Visit note: tracked carrier and small drill rig builder

The customer needs a final drive for a small rubber-tracked crawler: a planetary gearbox between the hydraulic motor and the track sprocket, one on each side. They would take 600 a year. It is a middle-priced machine, so cost matters, but a drive that lets in mud costs them more.

**What it must do**
- Pull 7 kN at a sprocket of 300 mm pitch diameter, and travel at 6 km/h or more. Either sense of rotation will do, as the motor reverses.
- Carry 13 kN across the sprocket.
- Run for long spells at 3.5 kW without a cooler.
- The motor's valve holds the vehicle, so no brake is wanted.

**What it fits**
- Frame: 12 mm plate, bore 190 mm, eight M12 on 218 mm. The motor's flange is wider than the bore.
- Motor: 52 N m at the relief valve, 3,000 rpm. Pilot 125 mm (ISO 3019-2), 9 to 9.5 mm long; four M8 on 170 mm at 15, 75, 195 and 255 degrees. Shaft DIN 5480 W20 x 2 x 8, ending 30 to 48 mm from its flange, depending on the make.
- Sprocket: 16 mm plate, bore 162 mm, nine M12 on 190 mm. It goes on from outside and seats 100 mm out from the frame face.

**Limits**
- At most 280 mm across, 260 mm long and 35 kg.
- Works in mud and standing water, and is pressure-washed.
- Oil changed in place. Gears reached from outside with the sprocket on. The motor-side seal changed with only the motor off.

**Our shop**
We are a gear and machining shop that buys its castings. We can't grind tooth flanks, and our smallest hob is 50 mm in diameter.

## Design

**What the vehicle asks of the gears**

7 kN at a radius of 0.15 m is 1,050 N m. With 52 N m from the motor and an assumed efficiency of 92%, the ratio must be at least 1,050 / (52 x 0.92) = 22. 6 km/h on a 300 mm sprocket is 106 rpm, so from 3,000 rpm the ratio may be at most 28. I size the parts for 1,200 N m, and for 15 kN across the sprocket.

**Getting 25:1 inside a 162 mm sprocket bore**

1. *Two planetary stages.* One stage gives 1 + ring / sun. With a 12-tooth sun, a ratio of 22 needs a 252-tooth ring, or module 0.48 on a 120 mm pitch circle. That is far too fine for this torque.

2. *The ring turns and the second carrier stands still.* With a fixed ring and the last carrier as output, the sprocket would need a second, turning shell round the ring, inside the same 162 mm. Here the ring is the shell. The first carrier drives the second sun, and the second carrier is splined to the fixed spindle. The output runs against the motor, which the brief allows.

3. *One 60-tooth ring, module 2, for both stages.* The suns have 12 and 18 teeth, the planets 24 and 21. The ratio is (72 x 78) / (12 x 18) - 1 = 25. Two 12-tooth suns would give 35, too slow; two 18-tooth suns would give 17.8, too weak. Both sums of sun and ring divide by three, so three planets space evenly. At 25 degrees pressure angle a 12-tooth sun isn't undercut; at 20 degrees it would be.

4. *Face widths of 13 and 34 mm.* The second sun carries 1,200 / 25 x 6 = 288 N m, or 5.3 kN at each planet. Its flank stress is 190 x 2.29 x 0.93 x √(5,330 / (34 x 36) x 1.86) = 1,150 MPa, which calls for carburised 16MnCr5. The flanks stay as hardened, so each tooth is thinned by 0.08 mm, giving 0.16 mm of backlash.

5. *The suns and first carrier float.* They have no bearings; the planets centre them and so share the load. Bronze rings, the coupling's web and a hardened pad in the cover stop them endwise.

6. *Needle bearings in the planets.* A second planet loads its pin with 2 x 5.3 = 10.7 kN, so it runs on two K20x26x17 cages of 19.2 kN each. A first planet puts 2.9 kN on an HK2012 of 8.4 kN.

**Carrying the track on one spindle**

7. *Two 30211 taper bearings, back to back.* Their load centres lie about 45 mm apart. Face to face in the same space they would be only 8 mm apart. With the load 108 mm from the frame face, the outer bearing takes 15 x 62.5 / 45.5 = 20.6 kN.

8. *Spindle of GJS-600 iron.* Bending at the inner bearing shoulder is 15 kN x 64.5 mm = 970 N m, or 67 MPa. The second carrier returns 288 x 78 / 18 = 1,248 N m through the 46.5 mm neck, or 66 MPa of shear with its 20 mm bore. The neck gives the 50 mm hob 14 mm to run out before the bearing thread; it needs 13.7.

9. *A nut that locks wherever it is set.* A pin in the second carrier enters one of nine notches, and the carrier fits its spline in 40 positions. Together they give a position at every degree, or 0.006 mm of nut travel.

10. *Spindle pilot 13 mm high.* It passes through the 12 mm frame plate, so the wide motor flange clears the plate.

**Joining the shell to the sprocket**

11. *Hub and drum are separate.* The hub is iron. The drum carries the ring teeth and is 42CrMo4, broached through. Twelve M8 screws at 22 kN hold 12 x 22 x 0.12 x 0.073 = 2.3 kN m by friction, and three spring dowels back them up.

12. *Drum 161.5 mm outside, with a bare land of 162 h8 for 22 mm behind the flange.* The sprocket slides over the shell and centres only on the land.

**Keeping mud out and oil in**

13. *A metal face seal between spindle and hub.* A rubber lip here would run in grit. The seal sits behind a bent gap about 1 mm wide. O-rings close the static joints.

14. *A closed wall in the input coupling.* It parts the greased motor spline from the gear oil. A pressure-rated 40 x 52 x 7 lip seal runs on a hardened sleeve and comes out from the motor side. The motor socket takes any shaft that ends 30 to 48 mm from the flange.

15. *Two plugs in the cover, 90 degrees apart.* With one lowest, the other marks the level at the axis, for 0.3 litres of oil.

**Making 600 a year**

- Spindle, hub, cover, carriers: sand-cast ductile iron, then machined. Patterns pay at this volume. Each carrier's far cheek has an eye that lets the spline broach through.
- Drum: hollow bar, turned, broached, teeth nitrided. The bore is wider than the tooth roots at both ends, so the broach runs clear.
- Suns, planets, input shaft: bar, turned, hobbed, carburised; planet bores and sun thrust faces ground.
- Coupling: bar, turned and broached, with a chip groove under each blind spline.
- Planet pins, sleeve, pad: bar, turned, carburised, ground.
- Nut and seal carrier: C45 tube, turned.
- Thrust rings: laser-cut phosphor bronze sheet.
- Bought: bearings, seals, snap ring, washers, dowels, spring pins, screws, plugs.

**Order of assembly**

1. Press ball bearing and sleeve on the coupling; slide it into the spindle; fit snap ring and lip seal.
2. Fit the seal carrier over its O-ring, half the face seal and the inner bearing cone.
3. Fit cups, O-ring and the other seal half in the hub. Lower it on, add the outer cone and set the nut by the drag of the hub.
4. Build both carriers with planets, washers and pins.
5. Fit the sun's thrust ring and the second carrier. With the drum still off, the lock pin can be seen meeting its notch.
6. Fit the drum. Its screws enter between the spindle and hub flanges, which are 65 mm apart.
7. Fit second sun, thrust ring, first carrier and input shaft, then the cover and plugs.

**Check against the brief**

| Target | Verdict |
|---|---|
| 7 kN pull | Met by calculation: 52 x 25 x 0.92 / 0.15 = 8.0 kN. Efficiency to be tested; 81% would still do. The second sun's life is still to be calculated |
| 6 km/h | Met: 120 rpm, 6.8 km/h |
| 13 kN across the sprocket | Not yet shown. At 15 kN, bending and torsion together give about 100 MPa at the bearing shoulder, before its notch effect, against a proof strength of about 370 MPa. Fatigue at the shoulder's 1.5 mm radius and bearing life must be worked out before release |
| 3.5 kW without a cooler | To be tested: about 280 W must leave through the casing |
| Frame, motor, sprocket fits | Met: 190 mm pilot, eight holes on 218 mm; 125 mm motor pilot 10 mm deep, four M8 on 170 mm, N20 x 2 x 8 socket for shafts ending 30 to 48 mm from the flange; 162 mm land, nine holes on 190 mm, seat at 100 mm |
| 280 mm across, 260 mm long | Met: 250 and 230 mm |
| 35 kg | Met: 31.2 kg |
| Mud, water, washing | To be tested |
| Service access | Met: plugs and cover face outwards, both stages slide out, lip seal faces the motor. The second carrier goes back by feel, as the drum then hides its lock pin |
| Middle price | Not costed |

**Weak spots still open**

- The face seal housing must be checked against the chosen supplier's drawing before release.
- There is no breather, because it would let in water. I estimate 0.3 bar inside when hot, so each unit is leak-tested at that pressure. Catalogues allow a standard lip seal only about 0.2 bar at 3,000 rpm, so the input seal is a pressure-rated type for the same seat, ordered for at least 0.5 bar at that speed (oil at 100 °C would already give about 0.35). It costs more and adds some friction heat, and must be tested running hot before release.
- The second sun is the most highly stressed gear. With load factors I estimate 1,380 MPa, on unground flanks. Handbooks give carburised steel about 1,500 MPa, before any allowance for roughness. That is too close for an estimate, so its life must be calculated before release; if it falls short, the second stage must be wider.
- The lock pin has 1 mm of play each side in its notch, so the nut can shift by 0.018 mm. Whether the bearings keep their setting through that goes into the sum for their life; if not, the notches must be narrower.

design.py (build123d, millimetres) builds the pieces and their assembly, and ends with product, the parts list, where each made piece names the folder of its shop programs. Its other words: bodies: what moves as one, the first standing still; joins: how the copies of a body hold; joints: a tree, each at 0 in the pose drawn; couples: gears, screws, belts and cables; order: each copy with the way it comes from, and how far; show: about six seconds of the product at work; stands: false if it is held, hung or bolted down; mounted: what a wall, door or bench holds; planet: wheels on a carrier; part_of: the larger machine; carries: the load of its use; yearly: how many are made in a year; spec: the ratings, loads, sizes and flows of such a product; fills: oil, gas, sand, potting or vacuum in a vessel, not drawn. Part 1 of 2:

FILE: design.py
"""Two-stage planetary track drive, 25:1, 1200 N m. Each piece has its axis along z, pointing away from the motor."""
import math

from build123d import *


# Spindle; its z = 0 is the frame face, from which most stations (_AT) are counted
FLANGE_D, FLANGE_T = 250, 20
PILOT_D, PILOT_H = 190, 13
BOLT_HOLE = 13.5  # ISO 273 clearance for M12
FRAME_PCD, FRAME_HOLES = 218, 8
MOTOR_BORE, MOTOR_DEPTH = 125, 10  # ISO 3019-2 pilot 125 H8, for a spigot 9 to 9.5 long
MOTOR_PCD, MOTOR_ANGLES = 170, (15, 75, 195, 255)
RECESS_D, RECESS_AT = 82, 4
LIP_BORE, LIP_AT, LIP_W = 52, 13, 7  # seat of a DIN 3760 seal 40 x 52 x 7, which the pressure-rated type shares
CLIP_D, CLIP_SLOT, CLIP_T, CLIP_W = 48.2, 1.6, 1.5, 2.3  # snap ring SB 47, which has no lugs and passes over the seal sleeve
BALL_BORE, BALL_D, BALL_W, BALL_AT = 30, 47, 9, 26  # ball bearing 61906
SEAT_D, SEAT_L = 85, 9  # seat of the seal carrier
SHOULDER_D, SPINDLE_BORE, POCKET_D, POCKET_TO = 68, 20, 31, 61.5  # the pocket clears the coupling
CONE_BORE, CUP_D, MAIN_W, CONE_W, CUP_W = 55, 100, 22.75, 21, 18  # taper roller bearing 30211
CONE_AT, NUT_AT = 43.5, 93  # the backs of the two cones
NUT_PITCH, THREAD_L = 2, 8.5  # M55 x 2
NECK_D, NECK_AT, HOB_ROOM, SPINDLE_END = 46.5, 108.5, 14, 130.5  # a hob of 50 runs out short of the thread
THREAD_END = NUT_AT + THREAD_L
SPLINE_AT = THREAD_END + HOB_ROOM

# Face seal and its carrier; each toric snaps behind a lip and is squeezed 28% between two ramps
SEAL_FLOOR, SEAL_DEPTH, SEAL_AT = 8, 9, 38
KEEP_D, KEEP_L, RAMP_MOUTH, RAMP_FLOOR = 112, 1.5, 113, 110.5
MAZE_D, MAZE_L, MAZE_GAP = 120, 5, 1

# Hub, drum and cover
HUB_AT, HUB_D, HUB_T, HUB_NECK = 100, 220, 15, 128
SPROCKET_PCD, SPROCKET_HOLES = 190, 9  # evenly spaced
DRUM_D, DRUM_L, COVER_T = 161.5, 103, 9  # the sprocket slips over cover and drum
LAND_D, LAND_L = 162, 22  # and is centred on a bare land, h8, behind the flange
COVER_AT = HUB_AT + DRUM_L
SCREW_PCD, DRUM_SCREWS = 146, 12  # evenly spaced
DRUM_TURN = 3.5
SPIGOT_D, SPIGOT_L = 128, 8
TEETH_FROM, TEETH_TO = 31, 98  # along the drum
COVER_SCREWS, COVER_SPIGOT, COVER_RECESS, COVER_BORE = 8, 4.5, 3, 120
CROWN_D, CROWN_T = 130, 14  # the cover's raised middle, in which the plugs are sunk
GLAND_D, GLAND_DEPTH = 134.5, 2  # O-ring 128 x 2.5, squeezed endwise by the cover
DOWELS, DOWEL_D, DOWEL_L, DOWEL_IN = 3, 8, 22, 13.5  # spring dowels; the lock pin has the same sizes
PLUG_R, PLUG_ANGLES, PLUG_SEAT = 54, (180, 270), (17, 4)  # drain and level; counterbore, its depth
M6, M8 = (6, 5, 15, 19), (8, 6.8, 21, 26)  # thread, core drill, tapped depth, drilled depth
DRUM_HEAD, COVER_HEAD = (9, 14, 8), (6.6, 11, 6)  # hole, counterbore, its depth

# Gears
MODULE, PRESSURE, BACKLASH, ROOT_ROUND = 2, 25, 0.08, 0.3  # the last 0.3 of each gap in the ring is one arc, R0.6
Z_RING, Z_SUN_1, Z_PLANET_1, Z_SUN_2, Z_PLANET_2, PLANETS = 60, 12, 24, 18, 21, 3
ORBIT_1, ORBIT_2 = MODULE * (Z_SUN_1 + Z_PLANET_1) / 2, MODULE * (Z_SUN_2 + Z_PLANET_2) / 2
RING_BORE = MODULE * (Z_RING - 2)
RATIO = (Z_SUN_1 + Z_RING) * (Z_SUN_2 + Z_RING) / (Z_SUN_1 * Z_SUN_2) - 1
WIDTH_1, WIDTH_2 = 13, 34
PIN_D, NEEDLE_D, NEEDLE_1, NEEDLE_2 = 20, 26, 12, 16.8  # a drawn cup HK2012; two needle cages K20x26x17 that run in the planet's bore
WASHER_D, WASHER_T, PLAY = 35, 1, 0.2

# Splines as (module, teeth, pressure angle)
MOTOR_SPLINE, MOTOR_MINOR, MOTOR_MAJOR, MOTOR_SHIFT = (2, 8, 30), 16, 20, 0.45  # DIN 5480 N20 x 2 x 8
SHAFT_SPLINE, SHAFT_MINOR, SHAFT_MAJOR = (1, 16, PRESSURE), 14.5, 18
FIXED_SPLINE, FIXED_MINOR, FIXED_MAJOR = (1.25, 40, PRESSURE), 48, 52.5
SUN_SPLINE, SUN_MINOR, SUN_MAJOR = (MODULE, Z_SUN_2, PRESSURE), 33, 37  # the second sun's teeth, turned down
SPLINE_PLAY, SPLINE_ROOM = 0.06, 0.5  # on each of two mating teeth; over the crests

# Carriers; the eye in each cheek lets the broach through
CARRIER_1_D, PLATE_1, CHEEK_1, EYE_1, BOSS_D, BOSS_L = 106, 7, 5, 39, 48, 7.5
CARRIER_2_D, PLATE_2, CHEEK_2, EYE_2, CARRIER_2_AT = 110, 16, 6, 54, 115
GAP_1, GAP_2 = WIDTH_1 + 2 * (WASHER_T + PLAY), WIDTH_2 + 2 * (WASHER_T + PLAY)
CARRIER_1_L, CARRIER_2_L = PLATE_1 + GAP_1 + CHEEK_1, PLATE_2 + GAP_2 + CHEEK_2
WINDOW_1, WINDOW_2, WINDOW_R = (60, 7), (55, 10), 6.5  # width, floor from the axis; corner radius
PIN_SUNK, ROLL_PIN_D, ROLL_PIN_L = 0.5, 3, 16
SLOT_W, SLOT_DEPTH = 2.5, 1.5  # a screwdriver slot in each planet pin, in line with its cross hole
OIL_BORE, OIL_DEPTH, OIL_HOLE = 6, 26, 3  # the second pins lead oil in between their needle cages
NUT_D, NUT_L, NOTCHES, NOTCH_W, NOTCH_DEPTH = 78, CARRIER_2_AT - NUT_AT, 9, 10, 9
LOCK_R, LOCK_ANGLE = 36, 60  # 9 notches against 40 spline teeth lock the nut at every degree, so wherever it is set
RING_T, RING_ROOM, RING_FLOAT = 2, 0.6, 0.6
SUN_RING_T, RING_SEAT = 3, 2.5  # the sun's ring stays in its recess wherever the sun floats
SUN_RING, CARRIER_RING, COVER_RING = (20, 30), (49, 60), (21, 52)  # thrust rings: bore, outside
CARRIER_1_AT = CARRIER_2_AT + CARRIER_2_L + RING_T + RING_FLOAT

# Input
COUPLING_AT, COUPLING_D, COUPLING_L = 3, 28, 57
SOCKET_L, CHIP_ROOM, WEB_AT, WEB_T, REAR_SPLINE_AT = 28, 6, 34.5, 3.5, 44.5  # takes a shaft that ends 30 to 48 from the motor face
SLEEVE_D, SLEEVE_L, ABUT_D = 40, BALL_AT - LIP_AT, 34
LEAD_D, LEAD_L = 36.8, 3.5  # DIN 3760 lead-in for the lip
SHAFT_NECK, SHAFT_SPLINE_L, END_FLOAT = 13, 20, 0.35
PAD_AT, PAD_D, PAD_T, PAD_HEAD, PAD_HEAD_T = 202, 20, 9, 26, 1.8  # its head keeps the cover's thrust ring
SHAFT_AT = COUPLING_AT + WEB_AT + WEB_T + END_FLOAT
SHAFT_L = PAD_AT - END_FLOAT - SHAFT_AT
SUN_1_AT, SUN_1_W, NOSE_D = 183.8, 14.5, 17
SUN_2_AT, SUN_2_L, SUN_2_BORE = SPINDLE_END - RING_SEAT + SUN_RING_T + RING_FLOAT, 51, 19

# Fits
JOURNAL_D, JOURNAL_G6, CUP_SEAT = CONE_BORE + 0.02, CONE_BORE - 0.02, CUP_D - 0.04  # inner cone m6; the nut slides the outer one; P7
NEEDLE_SEAT, NEEDLE_RACE, BALL_SEAT = NEEDLE_D - 0.02, NEEDLE_D + 0.01, BALL_BORE + 0.01  # N6, G6, k5
PILOT_H8, LAND_H8, SPIGOT_F7, PIN_H6, LOCK_M6 = PILOT_D - 0.04, LAND_D - 0.04, SPIGOT_D - 0.08, PIN_D - 0.01, DOWEL_D + 0.01
PRESS, SEAT_PRESS = 0.04, 0.08  # interference of pad and sleeve; of the seal carrier


def tip(teeth):
    return MODULE * (teeth + 2)


def C(size):
    return chamfer, size


def R(size):
    return fillet, size


def seal_housing(mouth, way):
    """Lip and ramp for one half of the face seal, from the mouth to the floor."""
    return [(KEEP_D, mouth, R(0.8)), (KEEP_D, mouth + way * KEEP_L), (RAMP_MOUTH, mouth + way * (KEEP_L + 1)), (RAMP_FLOOR, mouth + way * SEAL_DEPTH)]


# Turned outlines: corners as (diameter, z), with their chamfer C or radius R
SPINDLE_FACE = [(MOTOR_BORE, -PILOT_H, C(1)), (PILOT_H8, -PILOT_H, C(1.5)), (PILOT_H8, 0, R(0.5)), (FLANGE_D, 0, C(0.5))]
SPINDLE_SHAFT = [(FLANGE_D, FLANGE_T, C(0.5)), (SEAT_D, FLANGE_T, R(1.5)), (SEAT_D, FLANGE_T + SEAT_L, C(0.5)),
                 (SHOULDER_D, FLANGE_T + SEAT_L, R(3)), (SHOULDER_D, CONE_AT, C(0.5)), (JOURNAL_D, CONE_AT, R(1.5)),
                 (JOURNAL_D, CONE_AT + MAIN_W), (JOURNAL_G6, CONE_AT + MAIN_W + 1), (JOURNAL_G6, NUT_AT - 1), (CONE_BORE, NUT_AT), (CONE_BORE, THREAD_END),
                 (NECK_D, NECK_AT, R(8)), (NECK_D, SPLINE_AT), (FIXED_MAJOR, SPLINE_AT + 3), (FIXED_MAJOR, SPINDLE_END, C(0.5))]
SPINDLE_TAIL = [(SUN_RING[1] + RING_ROOM, SPINDLE_END), (SUN_RING[1] + RING_ROOM, SPINDLE_END - RING_SEAT), (SPINDLE_BORE, SPINDLE_END - RING_SEAT)]
SPINDLE_RECESS = [(SPINDLE_BORE, POCKET_TO + 3), (POCKET_D, POCKET_TO, R(2)), (POCKET_D, 44), (41, 39), (41, BALL_AT + BALL_W),
                  (BALL_D, BALL_AT + BALL_W), (BALL_D, LIP_AT + LIP_W, C(0.5)),
                  (LIP_BORE, LIP_AT + LIP_W), (LIP_BORE, RECESS_AT, C(1)), (RECESS_D, RECESS_AT, R(0.5)),
                  (RECESS_D, MOTOR_DEPTH - PILOT_H, C(0.5)), (MOTOR_BORE, MOTOR_DEPTH - PILOT_H, R(0.5))]
SEAL_MOUTH = SEAL_FLOOR + SEAL_DEPTH
SEAL_CARRIER_OUT = [(SEAT_D - SEAT_PRESS, 0, C(2)), (HUB_NECK, 0, C(0.5)), (HUB_NECK, SEAL_MOUTH + MAZE_GAP + MAZE_L, C(0.5))]
SEAL_CARRIER_IN = [(MAZE_D + 2 * MAZE_GAP, SEAL_MOUTH + MAZE_GAP + MAZE_L), (MAZE_D + 2 * MAZE_GAP, SEAL_MOUTH),
                   *seal_housing(SEAL_MOUTH, -1), (SEAT_D - SEAT_PRESS, SEAL_FLOOR)]
HUB_NOSE = SEAL_AT + MAZE_GAP - HUB_AT
CUP_1, CUP_2 = CONE_AT + MAIN_W - HUB_AT, NUT_AT - MAIN_W - HUB_AT
HUB_FRONT = [(MAZE_D, HUB_NOSE, C(0.5)), (MAZE_D, HUB_NOSE + MAZE_L), (HUB_NECK, HUB_NOSE + MAZE_L, C(0.5)),
             (HUB_NECK, -HUB_T, R(1.5)), (HUB_D, -HUB_T, C(1.5))]
HUB_BACK = [(HUB_D, 0, C(0.5)), (SPIGOT_F7, 0), (SPIGOT_F7, SPIGOT_L, C(0.5))]
HUB_BORE = [(CUP_SEAT, SPIGOT_L, C(1)), (CUP_SEAT, CUP_2, R(1)), (90, CUP_2), (90, CUP_1), (CUP_SEAT, CUP_1, R(1)),
            (CUP_SEAT, HUB_NOSE + SEAL_DEPTH), *seal_housing(HUB_NOSE, 1)[::-1]]
DRUM_OUT = [(LAND_H8, 0, C(0.5)), (LAND_H8, LAND_L), (DRUM_D, LAND_L + 2), (DRUM_D, DRUM_L, C(0.3))]
DRUM_IN = [(GLAND_D, DRUM_L), (GLAND_D, DRUM_L - GLAND_DEPTH, R(0.5)), (SPIGOT_D, DRUM_L - GLAND_DEPTH, C(0.3)), (SPIGOT_D, TEETH_TO, R(0.6)),
           (RING_BORE, TEETH_TO, C(1)), (RING_BORE, TEETH_FROM, C(1)), (SPIGOT_D, TEETH_FROM, R(0.6)), (SPIGOT_D, 0, C(1))]
PAD_FLOOR = PAD_AT + PAD_T - COVER_AT
COVER_OUT = [(COVER_BORE, -COVER_SPIGOT), (SPIGOT_F7, -COVER_SPIGOT, C(0.5)), (SPIGOT_F7, 0), (DRUM_D, 0, C(0.3)), (DRUM_D, COVER_T, C(0.5)),
             (CROWN_D, COVER_T, R(1)), (CROWN_D, CROWN_T, C(1)), (0, CROWN_T)]
COVER_IN = [(0, PAD_FLOOR), (PAD_D, PAD_FLOOR), (PAD_D, COVER_RECESS, C(0.5)), (COVER_BORE, COVER_RECESS, R(0.5))]
PAD = [(0, 0), (PAD_HEAD, 0, C(0.5)), (PAD_HEAD, PAD_HEAD_T), (PAD_D + PRESS, PAD_HEAD_T, R(0.5)), (PAD_D + PRESS, PAD_T, C(0.5)), (0, PAD_T)]
NUT = [(CONE_BORE, 0), (NUT_D, 0, C(1)), (NUT_D, NUT_L, C(1)), (CONE_BORE + 1, NUT_L), (CONE_BORE + 1, THREAD_L + 2), (CONE_BORE, THREAD_L + 2)]
CARRIER_1 = [(SUN_MINOR, -BOSS_L), (BOSS_D, -BOSS_L, C(0.5)), (BOSS_D, 0, R(0.5)), (CARRIER_1_D, 0, C(1)), (CARRIER_1_D, CARRIER_1_L, C(1)),
             (EYE_1, CARRIER_1_L), (EYE_1, PLATE_1 + GAP_1 / 2), (SUN_MINOR, PLATE_1 + GAP_1 / 2)]
CARRIER_2 = [(FIXED_MINOR, 0), (CARRIER_2_D, 0, C(1)), (CARRIER_2_D, CARRIER_2_L, C(1)),
             (EYE_2, CARRIER_2_L), (EYE_2, PLATE_2 + GAP_2 / 2), (FIXED_MINOR, PLATE_2 + GAP_2 / 2)]
SUN_1_FROM, SUN_2_W = SUN_1_AT - SHAFT_AT, CARRIER_1_AT - BOSS_L - SUN_2_AT
SHAFT = [(0, 0), (SHAFT_MAJOR, 0, C(3)), (SHAFT_MAJOR, SHAFT_SPLINE_L), (SHAFT_NECK, SHAFT_SPLINE_L + 5), (SHAFT_NECK, SUN_1_FROM, R(2)),
         (tip(Z_SUN_1), SUN_1_FROM, C(0.5)), (tip(Z_SUN_1), SUN_1_FROM + SUN_1_W, C(0.5)), (NOSE_D, SUN_1_FROM + SUN_1_W, R(0.6)),
         (NOSE_D, SHAFT_L, C(1)), (0, SHAFT_L)]
SUN_2 = [(SUN_2_BORE, 0, C(0.5)), (tip(Z_SUN_2), 0, C(0.5)), (tip(Z_SUN_2), SUN_2_W), (SUN_MAJOR, SUN_2_W), (SUN_MAJOR, SUN_2_L, C(0.5)),
         (SUN_2_BORE, SUN_2_L, C(0.5))]
ABUT = BALL_AT + BALL_W - COUPLING_AT
COUPLING = [(MOTOR_MINOR, 0, C(2)), (COUPLING_D, 0, C(0.5)), (COUPLING_D, LIP_AT - COUPLING_AT), (BALL_SEAT, LIP_AT - COUPLING_AT, C(0.5)),
            (BALL_SEAT, ABUT - 2.5), (BALL_BORE - 0.8, ABUT - 1.5), (BALL_BORE - 0.8, ABUT, R(0.6)),
            (ABUT_D, ABUT), (ABUT_D, ABUT + 3), (COUPLING_D, ABUT + 6), (COUPLING_D, COUPLING_L, C(1)), (SHAFT_MINOR, COUPLING_L, C(1)),
            (SHAFT_MINOR, WEB_AT + WEB_T), (0, WEB_AT + WEB_T), (0, WEB_AT), (MOTOR_MINOR, WEB_AT)]
SLEEVE = [(BALL_SEAT - PRESS, 0), (LEAD_D, 0), (SLEEVE_D, LEAD_L), (SLEEVE_D, 8), (ABUT_D, 8, R(1)), (ABUT_D, SLEEVE_L),
          (BALL_SEAT - PRESS, SLEEVE_L, C(0.5))]

# Grooves as (diameter at the floor, diameter at the mouth, z, width)
SEAT_GROOVE = (82, SEAT_D, FLANGE_T + 3.5, 2.65)  # O-ring 82 x 2
THREAD_RELIEF = (52, JOURNAL_D, NUT_AT - 2, 3.15)  # it starts under the corner radius of the cone
CLIP_GROOVE = (CLIP_D, BALL_D, BALL_AT - CLIP_SLOT, CLIP_SLOT)
HUB_GROOVE = (124, SPIGOT_D, 2.85, 3.15)  # O-ring 124 x 2.5
NOSE_GROOVE = (26.6, COUPLING_D, 3, 1.6)  # a puller draws the coupling out by it, with its sleeve and bearing
CHIP_GROOVES = [(MOTOR_MAJOR + 1, MOTOR_MINOR, SOCKET_L, CHIP_ROOM), (SHAFT_MAJOR + 1.5, SHAFT_MINOR, REAR_SPLINE_AT - CHIP_ROOM, CHIP_ROOM)]


def planet_outline(teeth, width, bore):
    return [(bore, 0, C(0.5)), (tip(teeth), 0, C(0.5)), (tip(teeth), width, C(0.5)), (bore, width, C(0.5))]


def rod_outline(d, length):
    return [(0, 0), (d, 0, C(0.5)), (d, length, C(0.5)), (0, length)]


def section(corners):
    """Half section of a turned piece."""
    with BuildSketch() as half:
        Polygon(*[(d / 2, z) for d, z, *_ in corners], align=None)
        for d, z, *edge in corners:
            for dress, size in edge:
                dress(half.vertices().sort_by_distance((d / 2, z, 0))[0], size)
    return Plane.XZ * half.sketch


def band(d0, d1, z, width):
    """Half section of a groove or plain ring."""
    return section([(d0, z), (d1, z), (d1, z + width), (d0, z + width)])


def toothed(module, teeth, pressure, root, crest, thicker, rounded=0):
    """Involute outline with a tooth on +x; thicker is added to the tooth at the pitch circle, and the crest is rounded to that depth."""
    base = module * teeth / 2 * math.cos(math.radians(pressure))

    def involute(r):
        angle = math.acos(min(1, base / r))
        return math.degrees(math.tan(angle) - angle)

    def point(r, side, turn):
        half = 90 / teeth + math.degrees(thicker / (module * teeth)) + involute(module * teeth / 2) - involute(r)
        return Vector(r, 0).rotate(Axis.Z, turn + side * half)

    foot, top = max(base, root / 2), crest / 2 - rounded
    radii = [foot + (top - foot) * (k / 5) ** 1.5 for k in range(6)]
    with BuildSketch() as outline:
        with BuildLine():
            for turn in spaced(teeth):
                for side in (-1, 1):
                    Spline([point(r, side, turn) for r in radii])
                    if foot > root / 2:
                        Line(point(root / 2, side, turn), point(foot, side, turn))
                ThreePointArc(point(top, -1, turn), point(crest / 2, 0, turn), point(top, 1, turn))
                RadiusArc(point(root / 2, 1, turn), point(root / 2, -1, turn + 360 / teeth), -root / 2)
        make_face()
    return outline.sketch


def hobbed(module, teeth, pressure, thinner):
    """The gaps that a hob cuts."""
    with BuildSketch() as gaps:
        Circle(module * (teeth + 4) / 2)
        add(toothed(module, teeth, pressure, module * (teeth - 2.5), module * (teeth + 2.1), -thinner), mode=Mode.SUBTRACT)
    return gaps.sketch


def spline_hole(spline, minor, major):
    return toothed(*spline, minor - 0.2, major + SPLINE_ROOM, SPLINE_PLAY)


def motor_hole():
    module, _, pressure = MOTOR_SPLINE
    return toothed(*MOTOR_SPLINE, MOTOR_MINOR - 0.2, MOTOR_MAJOR, 2 * module * MOTOR_SHIFT * math.tan(math.radians(pressure)) + SPLINE_PLAY)


def ring_hole():
    return toothed(MODULE, Z_RING, PRESSURE, RING_BORE - 0.2, MODULE * (Z_RING + 2.5), BACKLASH, ROOT_ROUND)


def spaced(count, start=0):
    return [start + 360 * k / count for k in range(count)]


def circle_of(r, angles, z=0, flip=False):
    """Places round the axis; flip turns them over, to face the motor."""
    return [Rot(0, 0, a) * Pos(r, 0, z) * Rot(180 * flip, 0, 0) for a in angles]


def blind_hole(d, core, thread, depth):
    """A drilled hole, tapped or reamed to d for part of its depth, down from z = 0."""
    with BuildPart() as hole:
        revolve(section([(0, 0), (d, 0), (d, -thread), (core, -thread), (core, -depth), (0, -depth - 0.3 * core)]), Axis.Z)
    return hole.part


def drilled(d, depth):
    with BuildPart() as hole:
        revolve(section([(0, 0), (d, 0), (d, -depth), (0, -depth - 0.3 * d)]), Axis.Z)
    return hole.part


FRAME_ANGLES, SPROCKET_ANGLES = spaced(FRAME_HOLES, 180 / FRAME_HOLES), spaced(SPROCKET_HOLES)
SCREW_ANGLES, DOWEL_ANGLES, COVER_ANGLES = spaced(DRUM_SCREWS, 180 / DRUM_SCREWS), spaced(DOWELS), spaced(COVER_SCREWS)
PLANET_ANGLES, NOTCH_ANGLES = spaced(PLANETS), spaced(NOTCHES)
FORCING_ANGLES = spaced(2, 180 / COVER_SCREWS)  # two of the cover's screws jack it off in these threads
HUB_DOWEL_DEPTH = DOWEL_L - DOWEL_IN + 0.5
PIN_1_L, PIN_2_L, OIL_AT = CARRIER_1_L - 2 * PIN_SUNK, CARRIER_2_L - 2 * PIN_SUNK, PLATE_2 + GAP_2 / 2 - PIN_SUNK
LOCK_HOLE = (DOWEL_D, 7.8, DOWEL_IN, DOWEL_IN + 0.5)  # reamer, drill, reamed depth, drilled depth


def make_spindle():
    with BuildPart() as spindle:
        revolve(section(SPINDLE_FACE + SPINDLE_SHAFT + SPINDLE_TAIL + SPINDLE_RECESS), Axis.Z)
        for groove in (SEAT_GROOVE, THREAD_RELIEF, CLIP_GROOVE):
            revolve(band(*groove), Axis.Z, mode=Mode.SUBTRACT)
        extrude(Pos(0, 0, SPLINE_AT) * hobbed(*FIXED_SPLINE, SPLINE_PLAY), SPINDLE_END - SPLINE_AT, mode=Mode.SUBTRACT)
        with Locations(circle_of(FRAME_PCD / 2, FRAME_ANGLES)):
            Hole(BOLT_HOLE / 2)
        with Locations(circle_of(MOTOR_PCD / 2, MOTOR_ANGLES, -PILOT_H, flip=True)):
            add(blind_hole(*M8), mode=Mode.SUBTRACT)
    return spindle.part


def make_hub():
    with BuildPart() as hub:
        revolve(section(HUB_FRONT + HUB_BACK + HUB_BORE), Axis.Z)
        revolve(band(*HUB_GROOVE), Axis.Z, mode=Mode.SUBTRACT)
        with Locations(circle_of(SPROCKET_PCD / 2, SPROCKET_ANGLES)):
            Hole(BOLT_HOLE / 2)
        with Locations(circle_of(SCREW_PCD / 2, SCREW_ANGLES, -HUB_T, flip=True)):
            CounterBoreHole(DRUM_HEAD[0] / 2, DRUM_HEAD[1] / 2, DRUM_HEAD[2])
        with Locations(circle_of(SCREW_PCD / 2, DOWEL_ANGLES)):
            add(drilled(DOWEL_D, HUB_DOWEL_DEPTH), mode=Mode.SUBTRACT)
    return hub.part


def make_drum():
    with BuildPart() as drum:
        revolve(section(DRUM_OUT + DRUM_IN), Axis.Z)
        extrude(ring_hole(), DRUM_L, mode=Mode.SUBTRACT)
        with Locations(circle_of(SCREW_PCD / 2, SCREW_ANGLES, flip=True)):
            add(blind_hole(*M8), mode=Mode.SUBTRACT)
        with Locations(circle_of(SCREW_PCD / 2, COVER_ANGLES, DRUM_L)):
            add(blind_hole(*M6), mode=Mode.SUBTRACT)
        with Locations(circle_of(SCREW_PCD / 2, DOWEL_ANGLES, flip=True)):
            add(drilled(DOWEL_D, DOWEL_IN), mode=Mode.SUBTRACT)
    return drum.part


def make_cover():
    with BuildPart() as cover:
        revolve(section(COVER_OUT + COVER_IN), Axis.Z)
        with Locations(circle_of(SCREW_PCD / 2, COVER_ANGLES, COVER_T)):
            CounterBoreHole(COVER_HEAD[0] / 2, COVER_HEAD[1] / 2, COVER_HEAD[2])
        with Locations(circle_of(SCREW_PCD / 2, FORCING_ANGLES)):
            Hole(M6[0] / 2)
        with Locations(circle_of(PLUG_R, PLUG_ANGLES, CROWN_T)):
            CounterBoreHole(PLUG_D / 2, PLUG_SEAT[0] / 2, PLUG_SEAT[1])
    return cover.part


def turned(corners):
    with BuildPart() as piece:
        revolve(section(corners), Axis.Z)
    return piece.part


def make_seal_carrier():
    return turned(SEAL_CARRIER_OUT + SEAL_CARRIER_IN)


def make_seal_sleeve():
    return turned(SLEEVE)


def make_thrust_pad():
    return turned(PAD)


def make_bearing_nut():
    with BuildPart() as nut:
        revolve(section(NUT), Axis.Z)
        with BuildSketch(Plane.XY.offset(NUT_L)):
            with PolarLocations(NUT_D / 2, NOTCHES):
                SlotCenterToCenter(NUT_D - 2 * LOCK_R, NOTCH_W)
        extrude(amount=-NOTCH_DEPTH, mode=Mode.SUBTRACT)
    return nut.part


def carrier(outline, spline, orbit, plate, gap, window):
    """A cage with a window, a pin bore and a spring pin hole for each planet."""
    width, floor = window
    with BuildPart() as cage:
        revolve(section(outline), Axis.Z)
        extrude(spline, plate + gap / 2, both=True, mode=Mode.SUBTRACT)
        for angle in PLANET_ANGLES:
            side = Plane.YZ.rotated((0, 0, angle))
            with BuildSketch(side.offset(floor)):
                with Locations((0, plate + gap / 2)):
                    RectangleRounded(width, gap, WINDOW_R)
            extrude(amount=RING_BORE, mode=Mode.SUBTRACT)
            with BuildSketch(side.offset(orbit)):
                with Locations((0, plate / 2)):
                    Circle(ROLL_PIN_D / 2)
            extrude(amount=RING_BORE, mode=Mode.SUBTRACT)
        with PolarLocations(orbit, PLANETS):
            Hole(PIN_D / 2)
    return cage.part


def make_first_carrier():
    return carrier(CARRIER_1, spline_hole(SUN_SPLINE, SUN_MINOR, SUN_MAJOR), ORBIT_1, PLATE_1, GAP_1, WINDOW_1)


def make_second_carrier():
    with BuildPart() as cage:
        add(carrier(CARRIER_2, spline_hole(FIXED_SPLINE, FIXED_MINOR, FIXED_MAJOR), ORBIT_2, PLATE_2, GAP_2, WINDOW_2))
        with Locations(circle_of(LOCK_R, [LOCK_ANGLE], flip=True)):
            add(blind_hole(*LOCK_HOLE), mode=Mode.SUBTRACT)
    return cage.part


def gear(outline, teeth):
    with BuildPart() as wheel:
        revolve(section(outline), Axis.Z)
        extrude(hobbed(MODULE, teeth, PRESSURE, BACKLASH), DRUM_L, mode=Mode.SUBTRACT)
    return wheel.part


def make_first_planet():
    return gear(planet_outline(Z_PLANET_1, WIDTH_1, NEEDLE_SEAT), Z_PLANET_1)


def make_second_planet():
    return gear(planet_outline(Z_PLANET_2, WIDTH_2, NEEDLE_RACE), Z_PLANET_2)


def make_second_sun():
    return gear(SUN_2, Z_SUN_2)


def make_input_shaft():
    with BuildPart() as shaft:
        revolve(section(SHAFT), Axis.Z)
        extrude(hobbed(*SHAFT_SPLINE, SPLINE_PLAY), SHAFT_SPLINE_L + 5, mode=Mode.SUBTRACT)
        extrude(Pos(0, 0, SUN_1_FROM) * hobbed(MODULE, Z_SUN_1, PRESSURE, BACKLASH), SUN_1_W, mode=Mode.SUBTRACT)
    return shaft.part


def make_coupling():
    with BuildPart() as coupling:
        revolve(section(COUPLING), Axis.Z)
        for groove in (NOSE_GROOVE, *CHIP_GROOVES):
            revolve(band(*groove), Axis.Z, mode=Mode.SUBTRACT)
        extrude(motor_hole(), SOCKET_L, mode=Mode.SUBTRACT)
        extrude(Pos(0, 0, REAR_SPLINE_AT) * spline_hole(SHAFT_SPLINE, SHAFT_MINOR, SHAFT_MAJOR), COUPLING_L, mode=Mode.SUBTRACT)
    return coupling.part


def planet_pin(length, plate):
    """Its z = 0 lies PIN_SUNK inside the carrier's plate."""
    with BuildPart() as pin:
        revolve(section(rod_outline(PIN_H6, length)), Axis.Z)
        with Locations(Pos(0, 0, plate / 2 - PIN_SUNK) * Rot(0, 90, 0)):
            Hole(ROLL_PIN_D / 2)
        with Locations((0, 0, length)):
            Box(PIN_D, SLOT_W, 2 * SLOT_DEPTH, mode=Mode.SUBTRACT)
    return pin.part


def make_first_pin():
    return planet_pin(PIN_1_L, PLATE_1)


def make_second_pin():
    with BuildPart() as pin:
        add(planet_pin(PIN_2_L, PLATE_2))
        with Locations((0, 0, PIN_2_L)):
            add(drilled(OIL_BORE, OIL_DEPTH), mode=Mode.SUBTRACT)
        with Locations(Pos(0, 0, OIL_AT) * Rot(0, 90, 0)):
            Hole(OIL_HOLE / 2)
    return pin.part


def ring(bore, outside, width):
    with BuildPart() as piece:
        revolve(band(bore, outside, 0, width), Axis.Z)
    return piece.part


def make_carrier_thrust_ring():
    return ring(*CARRIER_RING, RING_T)


def make_sun_thrust_ring():
    return ring(*SUN_RING, SUN_RING_T)


def make_cover_thrust_ring():
    return ring(*COVER_RING, RING_T)


# Bought parts; spring pins, circlip and lip seal stand at their fitted sizes, O-rings unsqueezed
PLUG_D, PLUG_PITCH, PLUG_L, COPPER_T = 10, 1, 8, 1  # DIN 908 M10 x 1 on a DIN 7603 ring
ROLLERS, RACE_ANGLE, ROLLER_LEAN, APEX, ROLLER_AT = 20, 14.93, 13.15, -154.25, 170.34  # inside of the 30211
BALL_R = (BALL_BORE + BALL_D) / 4
TORIC_BORE, TORIC_CORD, TORIC_AT = 101.5, 6, 6


def make_socket_screw(d, length, head, key):
    with BuildPart() as screw:
        revolve(section([(0, -length), (d, -length, C(0.6)), (d, 0), (head, 0), (head, d, C(d / 12)), (0, d)]), Axis.Z)
        with BuildSketch(Plane.XY.offset(d)):
            RegularPolygon(key / 2, 6, major_radius=False)
        extrude(amount=-0.55 * d, mode=Mode.SUBTRACT)
    return screw.part


def make_oil_plug():
    with BuildPart() as plug:
        revolve(section([(0, -PLUG_L), (PLUG_D, -PLUG_L, C(0.6)), (PLUG_D, 0), (14, 0), (14, 3, C(0.5)), (0, 3)]), Axis.Z)
        with BuildSketch(Plane.XY.offset(3)):
            RegularPolygon(2.5, 6, major_radius=False)
        extrude(amount=-5, mode=Mode.SUBTRACT)
    return plug.part


def make_o_ring(bore, cord):
    with BuildPart() as o_ring:
        Torus((bore + cord) / 2, cord / 2)
    return o_ring.part


def make_main_cup():
    race = [2 * (z - APEX) * math.tan(math.radians(RACE_ANGLE)) + 0.08 for z in (0, CUP_W)]
    return turned([(race[0], 0), (CUP_D, 0, R(1.5)), (CUP_D, CUP_W), (race[1], CUP_W)])


def make_main_cone():
    taper, long = math.tan(math.radians(RACE_ANGLE - ROLLER_LEAN)), 0.68 * CONE_W
    with BuildPart() as cone:
        revolve(section([(CONE_BORE, MAIN_W - CONE_W), (66.5, MAIN_W - CONE_W), (66.5, 4.5), (64, 4.5), (69.7, 18.8), (77, 18.8), (77, MAIN_W),
                         (CONE_BORE, MAIN_W, R(2))]), Axis.Z)
        revolve(section([(75.2, 3), (77.7, 3), (85.8, 20.2), (83.3, 20.2)]), Axis.Z)  # the cage
        with Locations([Rot(0, 0, a) * Pos(0, 0, APEX) * Rot(0, ROLLER_LEAN, 0) * Pos(0, 0, ROLLER_AT) for a in spaced(ROLLERS)]):
            Cone((ROLLER_AT - long / 2) * taper, (ROLLER_AT + long / 2) * taper, long)
    return cone.part


def make_input_inner_ring():
    with BuildPart() as inner:
        revolve(section([(BALL_BORE, 0, R(0.3)), (35, 0), (35, BALL_W), (BALL_BORE, BALL_W, R(0.3))]), Axis.Z)
        with Locations(circle_of(BALL_R, spaced(14), BALL_W / 2)):
            Sphere(2.4)
    return inner.part


def make_input_outer_ring():
    with BuildPart() as outer:
        revolve(section([(41.5, 0), (BALL_D, 0, R(0.3)), (BALL_D, BALL_W, R(0.3)), (41.5, BALL_W)]), Axis.Z)
        with Locations((0, 0, BALL_W / 2)):
            Torus(BALL_R, 2.42, mode=Mode.SUBTRACT)
    return outer.part


def make_needle_cup(length):
    lip, race = PIN_D + 0.8, NEEDLE_D - 2
    return turned([(lip, 0), (NEEDLE_D, 0, R(0.8)), (NEEDLE_D, length, R(0.8)), (lip, length), (lip, length - 1), (race, length - 1), (race, 1), (lip, 1)])


def make_needles(length):
    with BuildPart() as needles:
        for z in (1.1, length - 1.9):  # the rims of the cage, guided on the pin
            revolve(band(PIN_D + 0.02, PIN_D + 3, z, 0.8), Axis.Z)
        with Locations(circle_of(PIN_D / 2 + 1, spaced(26), length / 2)):
            Cylinder(0.99, length - 3.4)
    return needles.part


def make_needle_cage():
    needle = (NEEDLE_D - PIN_D) / 2
    with BuildPart() as cage:
        for z in (0, NEEDLE_2 - 1.6):  # the rims of the cage, guided in the planet's bore
            revolve(band(PIN_D + 1.5, NEEDLE_D - 0.02, z, 1.6), Axis.Z)
        with Locations(circle_of((PIN_D + needle) / 2, spaced(15), NEEDLE_2 / 2)):
            Cylinder(needle / 2 - 0.015, NEEDLE_2 - 3)
    return cage.part


def make_face_seal_ring():
    """A lapped band 2.5 wide, a ramp of 15 degrees for the toric, and a lip that keeps it on."""
    return turned([(93, 0.3), (104, 0), (109, 0), (109, 2), (105.5, 2), (102, 8.5), (103, 9), (103, 9.5), (93, 9.5)])


def make_lip_seal():
    lip = [(46, 2), (45, 5.6), (44.2, 6.6), (43.2, 6.6), (SLEEVE_D, 5), (42.9, 2), (43.1, 0)]  # without a thin waist, to stand pressure
    return turned([(LIP_BORE, 0, C(0.5)), (LIP_BORE, LIP_W, C(0.5)), (48.6, LIP_W), (48.6, 2), *lip])


def make_circlip():
    with BuildPart() as clip:
        with BuildSketch():
            Circle(CLIP_D / 2)
            Circle(CLIP_D / 2 - CLIP_W, mode=Mode.SUBTRACT)
            Rectangle(6, CLIP_D, align=(Align.CENTER, Align.MAX), mode=Mode.SUBTRACT)
        extrude(amount=CLIP_T)
    return clip.part


def make_spring_pin(d, length, wall):
    with BuildPart() as pin:
        revolve(section([(d - 2 * wall, 0), (d, 0, C(d / 10)), (d, -length, C(d / 10)), (d - 2 * wall, -length)]), Axis.Z)
        Box(d / 8, d, length, align=(Align.CENTER, Align.MAX, Align.MAX), mode=Mode.SUBTRACT)
    return pin.part


# Where things stand
AXLE = Plane((0, 0, FLANGE_D / 2), x_dir=(0, 0, 1), z_dir=(-1, 0, 0)).location
CARRIER_TURN = -DRUM_TURN * Z_RING / Z_SUN_2
INPUT_TURN = 180 / Z_SUN_1 - DRUM_TURN * RATIO
ANGLES_1 = spaced(PLANETS, CARRIER_TURN)


def at(station, turn=0, flip=False):
    return AXLE * Pos(0, 0, station) * Rot(0, 0, turn) * Rot(180 * flip, 0, 0)


def on_drum(r, angles, station, flip=False):
    return [at(station, DRUM_TURN) * place for place in circle_of(r, angles, flip=flip)]


def stage_1(z, rolled=False):
    return [at(CARRIER_1_AT + z, a) * Pos(ORBIT_1, 0, 0) * Rot(0, 0, rolled * (DRUM_TURN - a) * Z_RING / Z_PLANET_1) for a in ANGLES_1]


def stage_2(z, rolled=False):
    return [at(CARRIER_2_AT + z, a) * Pos(ORBIT_2, 0, 0) * Rot(0, 0, rolled * (DRUM_TURN - a) * Z_RING / Z_PLANET_2) for a in PLANET_ANGLES]

if __name__ == "__main__":
    cup, cone, seal_ring, toric = make_main_cup(), make_main_cone(), make_face_seal_ring(), make_o_ring(TORIC_BORE, TORIC_CORD)
    planet_1, planet_2, pin_1, pin_2 = make_first_planet(), make_second_planet(), make_first_pin(), make_second_pin()
    cup_1, needles_1, needles_2 = make_needle_cup(NEEDLE_1), make_needles(NEEDLE_1), make_needle_cage()
    drum_screw, cover_screw, plug = make_socket_screw(8, 25, 13, 6), make_socket_screw(6, 16, 10, 5), make_oil_plug()
    washer, copper = ring(PIN_D + 0.1, WASHER_D, WASHER_T), ring(PLUG_D + 0.2, 13.5, COPPER_T)
    dowel, spring_pin = make_spring_pin(DOWEL_D, DOWEL_L, 1.5), make_spring_pin(ROLL_PIN_D, ROLL_PIN_L, 0.6)
    lock_pin, plug_seat = turned(rod_outline(LOCK_M6, DOWEL_L)), COVER_AT + CROWN_T - PLUG_SEAT[1]
    washer_places = stage_1(PLATE_1) + stage_2(PLATE_2) + stage_1(PLATE_1 + GAP_1 - WASHER_T) + stage_2(PLATE_2 + GAP_2 - WASHER_T)
    main_bearings = [at(HUB_AT + CUP_1, flip=True), at(HUB_AT + CUP_2)]
    assembly = Compound(children=[
        at(0) * make_spindle(),  # Spindle-1
        at(HUB_AT, DRUM_TURN) * make_hub(),  # Hub-1
        at(HUB_AT, DRUM_TURN) * make_drum(),  # Drum-1
        at(COVER_AT, DRUM_TURN) * make_cover(),  # Cover-1
        at(FLANGE_T) * make_seal_carrier(),  # Seal carrier-1
        at(NUT_AT, LOCK_ANGLE) * make_bearing_nut(),  # Bearing nut-1
        at(CARRIER_1_AT, CARRIER_TURN) * make_first_carrier(),  # First carrier-1
        at(CARRIER_2_AT) * make_second_carrier(),  # Second carrier-1
        at(SUN_2_AT, CARRIER_TURN) * make_second_sun(),  # Second sun-1
        at(SHAFT_AT, INPUT_TURN) * make_input_shaft(),  # Input shaft-1
        at(COUPLING_AT, INPUT_TURN) * make_coupling(),  # Coupling-1
        at(LIP_AT) * make_seal_sleeve(),  # Seal sleeve-1
        at(PAD_AT) * make_thrust_pad(),  # Thrust pad-1
        at(SPINDLE_END - RING_SEAT) * make_sun_thrust_ring(),  # Sun thrust ring-1
        at(CARRIER_2_AT + CARRIER_2_L) * make_carrier_thrust_ring(),  # Carrier thrust ring-1
        at(COVER_AT + COVER_RECESS - RING_T) * make_cover_thrust_ring(),  # Cover thrust ring-1
        *[p * planet_1 for p in stage_1(PLATE_1 + WASHER_T + PLAY, True)],  # First planet
        *[p * planet_2 for p in stage_2(PLATE_2 + WASHER_T + PLAY, True)],  # Second planet
        *[p * pin_1 for p in stage_1(PIN_SUNK)],  # First pin
        *[p * pin_2 for p in stage_2(PIN_SUNK)],  # Second pin
        *[p * cup_1 for p in stage_1(PLATE_1 + (GAP_1 - NEEDLE_1) / 2)],  # First needle cup
        *[p * needles_1 for p in stage_1(PLATE_1 + (GAP_1 - NEEDLE_1) / 2)],  # First needles
        *[p * needles_2 for z in (-NEEDLE_2 - PLAY / 2, PLAY / 2) for p in stage_2(PLATE_2 + GAP_2 / 2 + z)],  # Second needles
        *[p * washer for p in washer_places],  # Thrust washer
        *[p * Pos(PIN_D / 2 + 5, 0, 0) * Rot(0, 90, 0) * spring_pin for p in stage_1(PLATE_1 / 2) + stage_2(PLATE_2 / 2)],  # Spring pin
        *[p * cup for p in main_bearings],  # Main cup
        *[p * cone for p in main_bearings],  # Main cone
        *[p * seal_ring for p in (at(SEAL_AT, flip=True), at(SEAL_AT))],  # Face seal ring
        *[at(SEAL_AT + side * TORIC_AT) * toric for side in (-1, 1)],  # Face seal toric
        at(BALL_AT) * make_input_inner_ring(),  # Input inner ring-1
        at(BALL_AT) * make_input_outer_ring(),  # Input outer ring-1
        at(BALL_AT - CLIP_T) * make_circlip(),  # Circlip-1
        at(LIP_AT) * make_lip_seal(),  # Lip seal-1
        at(SEAT_GROOVE[2] + SEAT_GROOVE[3] / 2) * make_o_ring(SEAT_GROOVE[0], 2),  # Seat O-ring-1
        at(HUB_AT + HUB_GROOVE[2] + HUB_GROOVE[3] / 2) * make_o_ring(HUB_GROOVE[0], 2.5),  # Joint O-ring-1
        at(COVER_AT - GLAND_DEPTH / 2) * make_o_ring(SPIGOT_D, 2.5),  # Cover O-ring-1
        *[p * dowel for p in on_drum(SCREW_PCD / 2, DOWEL_ANGLES, HUB_AT + DOWEL_IN)],  # Dowel
        at(CARRIER_2_AT + DOWEL_IN - DOWEL_L, LOCK_ANGLE) * Pos(LOCK_R, 0, 0) * lock_pin,  # Lock pin-1
        *[p * drum_screw for p in on_drum(SCREW_PCD / 2, SCREW_ANGLES, HUB_AT - HUB_T + DRUM_HEAD[2], flip=True)],  # Drum screw
        *[p * cover_screw for p in on_drum(SCREW_PCD / 2, COVER_ANGLES, COVER_AT + COVER_T - COVER_HEAD[2])],  # Cover screw
        *[p * copper for p in on_drum(PLUG_R, PLUG_ANGLES, plug_seat)],  # Sealing ring
        *[p * plug for p in on_drum(PLUG_R, PLUG_ANGLES, plug_seat + COPPER_T)],  # Oil plug
    ])


def copies(name, count, first=1):
    return [f"{name}-{k}" for k in range(first, first + count)]


def made(folder, material, finish, **more):
    return {"folder": folder, "material": material, "finish": finish, **more}


def bought(name, material, finish, grams, **more):
    return {"bought": name, "material": material, "finish": finish, "grams": grams, **more}


def hinge(name, on, place=AXLE):
    return {"name": name, "type": "hinge", "on": on, "moves": name, "at": list(place.position), "axis": INWARD}


def put(names, way, travel):
    return {"put": names if isinstance(names, list) else [names], "from": way, "travel": travel}


def radial(angle):
    return Vector(0, math.sin(math.radians(angle)), math.cos(math.radians(angle)))


def cage_steps(stage, first, angles, bearings):
    """Each planet goes in through its window between two washers; pin and spring pin follow."""
    steps = [put(f"{stage} carrier-1", OUTWARD, 70)]
    for k, (angle, bearing) in enumerate(zip(angles, bearings)):
        n, side = k + 1, list(radial(angle))
        planet = [put(f"{stage} planet-{n}", OUTWARD, 40), *[put(part, OUTWARD, 40) for part in bearing]]
        steps += [put([f"Thrust washer-{first + k}", f"Thrust washer-{first + k + 2 * PLANETS}"], side, 50),
                  {"group": f"{stage} planet {n}", "steps": planet}, put(f"@{stage} planet {n}", side, 60),
                  put(f"{stage} pin-{n}", OUTWARD, 65), put(f"Spring pin-{first + k}", side, 25)]
    return steps


def seal_half(n, tail, mouth, travel):
    """The toric is stretched over the tail of its ring, and both are snapped past the lip of their housing."""
    return [{"group": f"seal half {n}", "steps": [put(f"Face seal ring-{n}", tail, 15), put(f"Face seal toric-{n}", tail, 15)]},
            put(f"@seal half {n}", mouth, travel)]


INWARD, OUTWARD = [1, 0, 0], [-1, 0, 0]  # toward the motor, toward the cover
IRON, GEAR_STEEL, BLUE = "ductile iron GJS-600", "case-hardening steel 16MnCr5", "#0a2cc0 paint"
MAIN, FACE_SEAL = "taper roller bearing 30211, 55 x 100 x 22.75", "mechanical face seal 93 x 113 x 20"
HK2012 = "needle roller bearing DIN 618 HK2012, 8.4 kN"
BALL = "ball bearing 61906, 30 x 47 x 9"
CARRIER_SPEED = Z_RING / Z_SUN_2 / RATIO
NUT_THREAD = {"d": CONE_BORE, "pitch": NUT_PITCH}
EACH = range(1, PLANETS + 1)
TORQUE, EFFICIENCY, TRACK_LOAD = 1200, 0.92, 15000  # peak N m at the sprocket; N across it

product = {
    "name": "Planetary track drive gearbox",
    "yearly": 600,
    "pieces": {
        # Painted blue but for its mounting faces and seats, which are bare iron
        "Spindle": made("spindle", IRON, "bright steel", inside=BLUE,
                        threads=[{"male": True, **NUT_THREAD, "from": [0, 0, NUT_AT], "to": [0, 0, THREAD_END]}]),
        "Hub": made("hub", IRON, BLUE),
        "Drum": made("drum", "alloy steel 42CrMo4", BLUE),
        "Cover": made("cover", IRON, "nickel"),
        "Seal carrier": made("seal_carrier", "steel C45", BLUE),
        "Bearing nut": made("bearing_nut", "steel C45", "steel", threads=[{"male": False, **NUT_THREAD, "from": [0, 0, 0], "to": [0, 0, THREAD_L + 2]}]),
        "First carrier": made("first_carrier", IRON, "cast iron"),
        "Second carrier": made("second_carrier", IRON, "cast iron"),
        "Second sun": made("second_sun", GEAR_STEEL, "steel"),
        "Input shaft": made("input_shaft", GEAR_STEEL, "steel"),
        "Coupling": made("coupling", GEAR_STEEL, "bright steel"),
        "Seal sleeve": made("seal_sleeve", GEAR_STEEL, "ground steel"),
        "Thrust pad": made("thrust_pad", GEAR_STEEL, "ground steel"),
        "Sun thrust ring": made("sun_thrust_ring", "phosphor bronze", "bronze"),
        "Carrier thrust ring": made("carrier_thrust_ring", "phosphor bronze", "bronze"),
        "Cover thrust ring": made("cover_thrust_ring", "phosphor bronze", "bronze"),
        "First planet": made("first_planet", GEAR_STEEL, "steel"),
        "Second planet": made("second_planet", GEAR_STEEL, "steel"),
        "First pin": made("first_pin", GEAR_STEEL, "ground steel"),
        "Second pin": made("second_pin", GEAR_STEEL, "ground steel"),
        "First needle cup": bought(HK2012, "case-hardened sheet steel", "bright steel", 7.7),
        "First needles": bought(HK2012, "bearing steel 100Cr6 needles in a steel cage", "bright steel", 6.3),
        "Second needles": bought("needle roller and cage assembly DIN 5405 K20x26x17, 19.2 kN, static 26 kN",
                                 "bearing steel 100Cr6 needles in a steel cage", "bright steel", 16),
        "Thrust washer": bought("axial bearing washer AS2035, 20 x 35 x 1", "hardened spring steel", "bright steel", 5),
        "Spring pin": bought("slotted spring pin ISO 8752 3 x 16, heavy duty, 6.32 kN", "spring steel", "oiled spring steel", 0.5),
        "Main cup": bought(MAIN, "bearing steel 100Cr6", "ground steel", 231),
        "Main cone": bought(MAIN, "bearing steel 100Cr6", "ground steel", 469),
        "Face seal ring": bought(FACE_SEAL, "chilled cast iron", "ground steel", 130),
        "Face seal toric": bought("toric ring 101.5 x 6 of the face seal", "rubber NBR", "black rubber", 12),
        "Input inner ring": bought(BALL, "bearing steel 100Cr6", "ground steel", 23),
        "Input outer ring": bought(BALL, "bearing steel 100Cr6", "ground steel", 26),
        "Circlip": bought("bore snap ring SB 47 x 1.5, groove 48.2 x 1.6", "spring steel", "blackened spring steel", 3.7, flexible=True),
        "Lip seal": bought("rotary shaft seal 40 x 52 x 7, pressure-rated, at least 0.5 bar at 3,000 rpm, nbr", "rubber NBR", "black rubber", 13),
        "Seat O-ring": {"bought": "ORING 82x2", "material": "rubber NBR"},
        "Joint O-ring": {"bought": "ORING 124x2.5", "material": "rubber NBR"},
        "Cover O-ring": {"bought": "ORING 128x2.5", "material": "rubber NBR"},
        "Dowel": bought("slotted spring pin ISO 8752 8 x 22, heavy duty, 42.76 kN", "spring steel", "oiled spring steel", 5),
        "Lock pin": bought("hardened dowel pin 8 m6 x 22, steel, ISO 8734", "hardened steel, 60 HRC", "ground steel", 8.7),
        "Drum screw": {"bought": "ISO4762 M8x25 10.9 with locking patch", "finish": "blackened steel"},
        "Cover screw": {"bought": "ISO4762 M6x16 10.9 with locking patch", "finish": "blackened steel"},
        "Sealing ring": bought("flat sealing ring DIN 7603 10 x 13.5 x 1, copper, for M10", "copper, annealed", "copper", 0.6),
        "Oil plug": bought("screw plug DIN908 M10x1, steel, hexagon socket 5, magnetic tip", "mild steel S235", "zinc steel", 7.3,
                           threads=[{"male": True, "d": PLUG_D, "pitch": PLUG_PITCH, "from": [0, 0, -COPPER_T], "to": [0, 0, -PLUG_L]}]),
    },
    # Balls, rollers and needles circle at their own speed, and washers and thrust rings are free to creep round;
    # each is listed with a neighbour. Splined pieces float a few tenths endwise
    "bodies": {
        "spindle": ["Spindle-1"],
        "input": ["Coupling-1", "Seal sleeve-1", "Input inner ring-1", "Input shaft-1"],
        "carrier": ["First carrier-1", "Second sun-1", *copies("First pin", 3), *copies("First needles", 3), *copies("Spring pin", 3),
                    *copies("Thrust washer", 3), *copies("Thrust washer", 3, 7)],
        "drum": ["Hub-1", "Drum-1", "Cover-1", "Thrust pad-1", "Cover thrust ring-1", "Face seal ring-2", "Face seal toric-2",
                 *copies("Main cup", 2), "Joint O-ring-1", "Cover O-ring-1", *copies("Dowel", DOWELS), *copies("Drum screw", DRUM_SCREWS),
                 *copies("Cover screw", COVER_SCREWS), *copies("Sealing ring", 2), *copies("Oil plug", 2)],
        **{f"first planet {n}": [f"First planet-{n}", f"First needle cup-{n}"] for n in EACH},
        **{f"second planet {n}": [f"Second planet-{n}"] for n in EACH},
    },
    "joins": [
        ["Seal carrier-1", "Spindle-1", "press"], ["Seal sleeve-1", "Coupling-1", "press"], ["Input inner ring-1", "Coupling-1", "press"],
        ["Lip seal-1", "Spindle-1", "press"], ["Thrust pad-1", "Cover-1", "press"], ["Lock pin-1", "Second carrier-1", "press"],
        *[[c, "Hub-1", "press"] for c in copies("Main cup", 2)],
        ["Main cone-1", "Spindle-1", "press"],
        *[[c, half, "press"] for c in copies("Dowel", DOWELS) for half in ("Drum-1", "Hub-1")],
        *[[f"First needle cup-{n}", f"First planet-{n}", "press"] for n in EACH],
        *[[f"Spring pin-{n + k}", f"{s} carrier-1", "press"] for s, k in (("First", 0), ("Second", PLANETS)) for n in EACH],
    ],
    # The first carrier and both suns have no bearing: the planets centre them
    "joints": [
        hinge("input", "spindle"), hinge("carrier", "spindle"), hinge("drum", "spindle"),
        *[hinge(f"first planet {n}", "carrier", p) for n, p in zip(EACH, stage_1(PLATE_1 + GAP_1 / 2))],
        *[hinge(f"second planet {n}", "spindle", p) for n, p in zip(EACH, stage_2(PLATE_2 + GAP_2 / 2))],
    ],
    # Every planet meshes with both its sun and the ring; only the meshes that fix the speeds are named
    "couples": [
        *[{"follows": f"first planet {n}", "drive": "input", "ratio": (CARRIER_SPEED - 1) * Z_SUN_1 / Z_PLANET_1, "planet": True,
           "between": [f"First planet-{n}", "Input shaft-1"]} for n in EACH],
        {"follows": "carrier", "drive": "input", "ratio": CARRIER_SPEED, "planet": True, "between": ["First planet-1", "Input shaft-1"]},
        *[{"follows": f"second planet {n}", "drive": "carrier", "ratio": -Z_SUN_2 / Z_PLANET_2, "between": [f"Second planet-{n}", "Second sun-1"]} for n in EACH],
        {"follows": "drum", "drive": "second planet 1", "ratio": Z_PLANET_2 / Z_RING, "between": ["Drum-1", "Second planet-1"]},
    ],
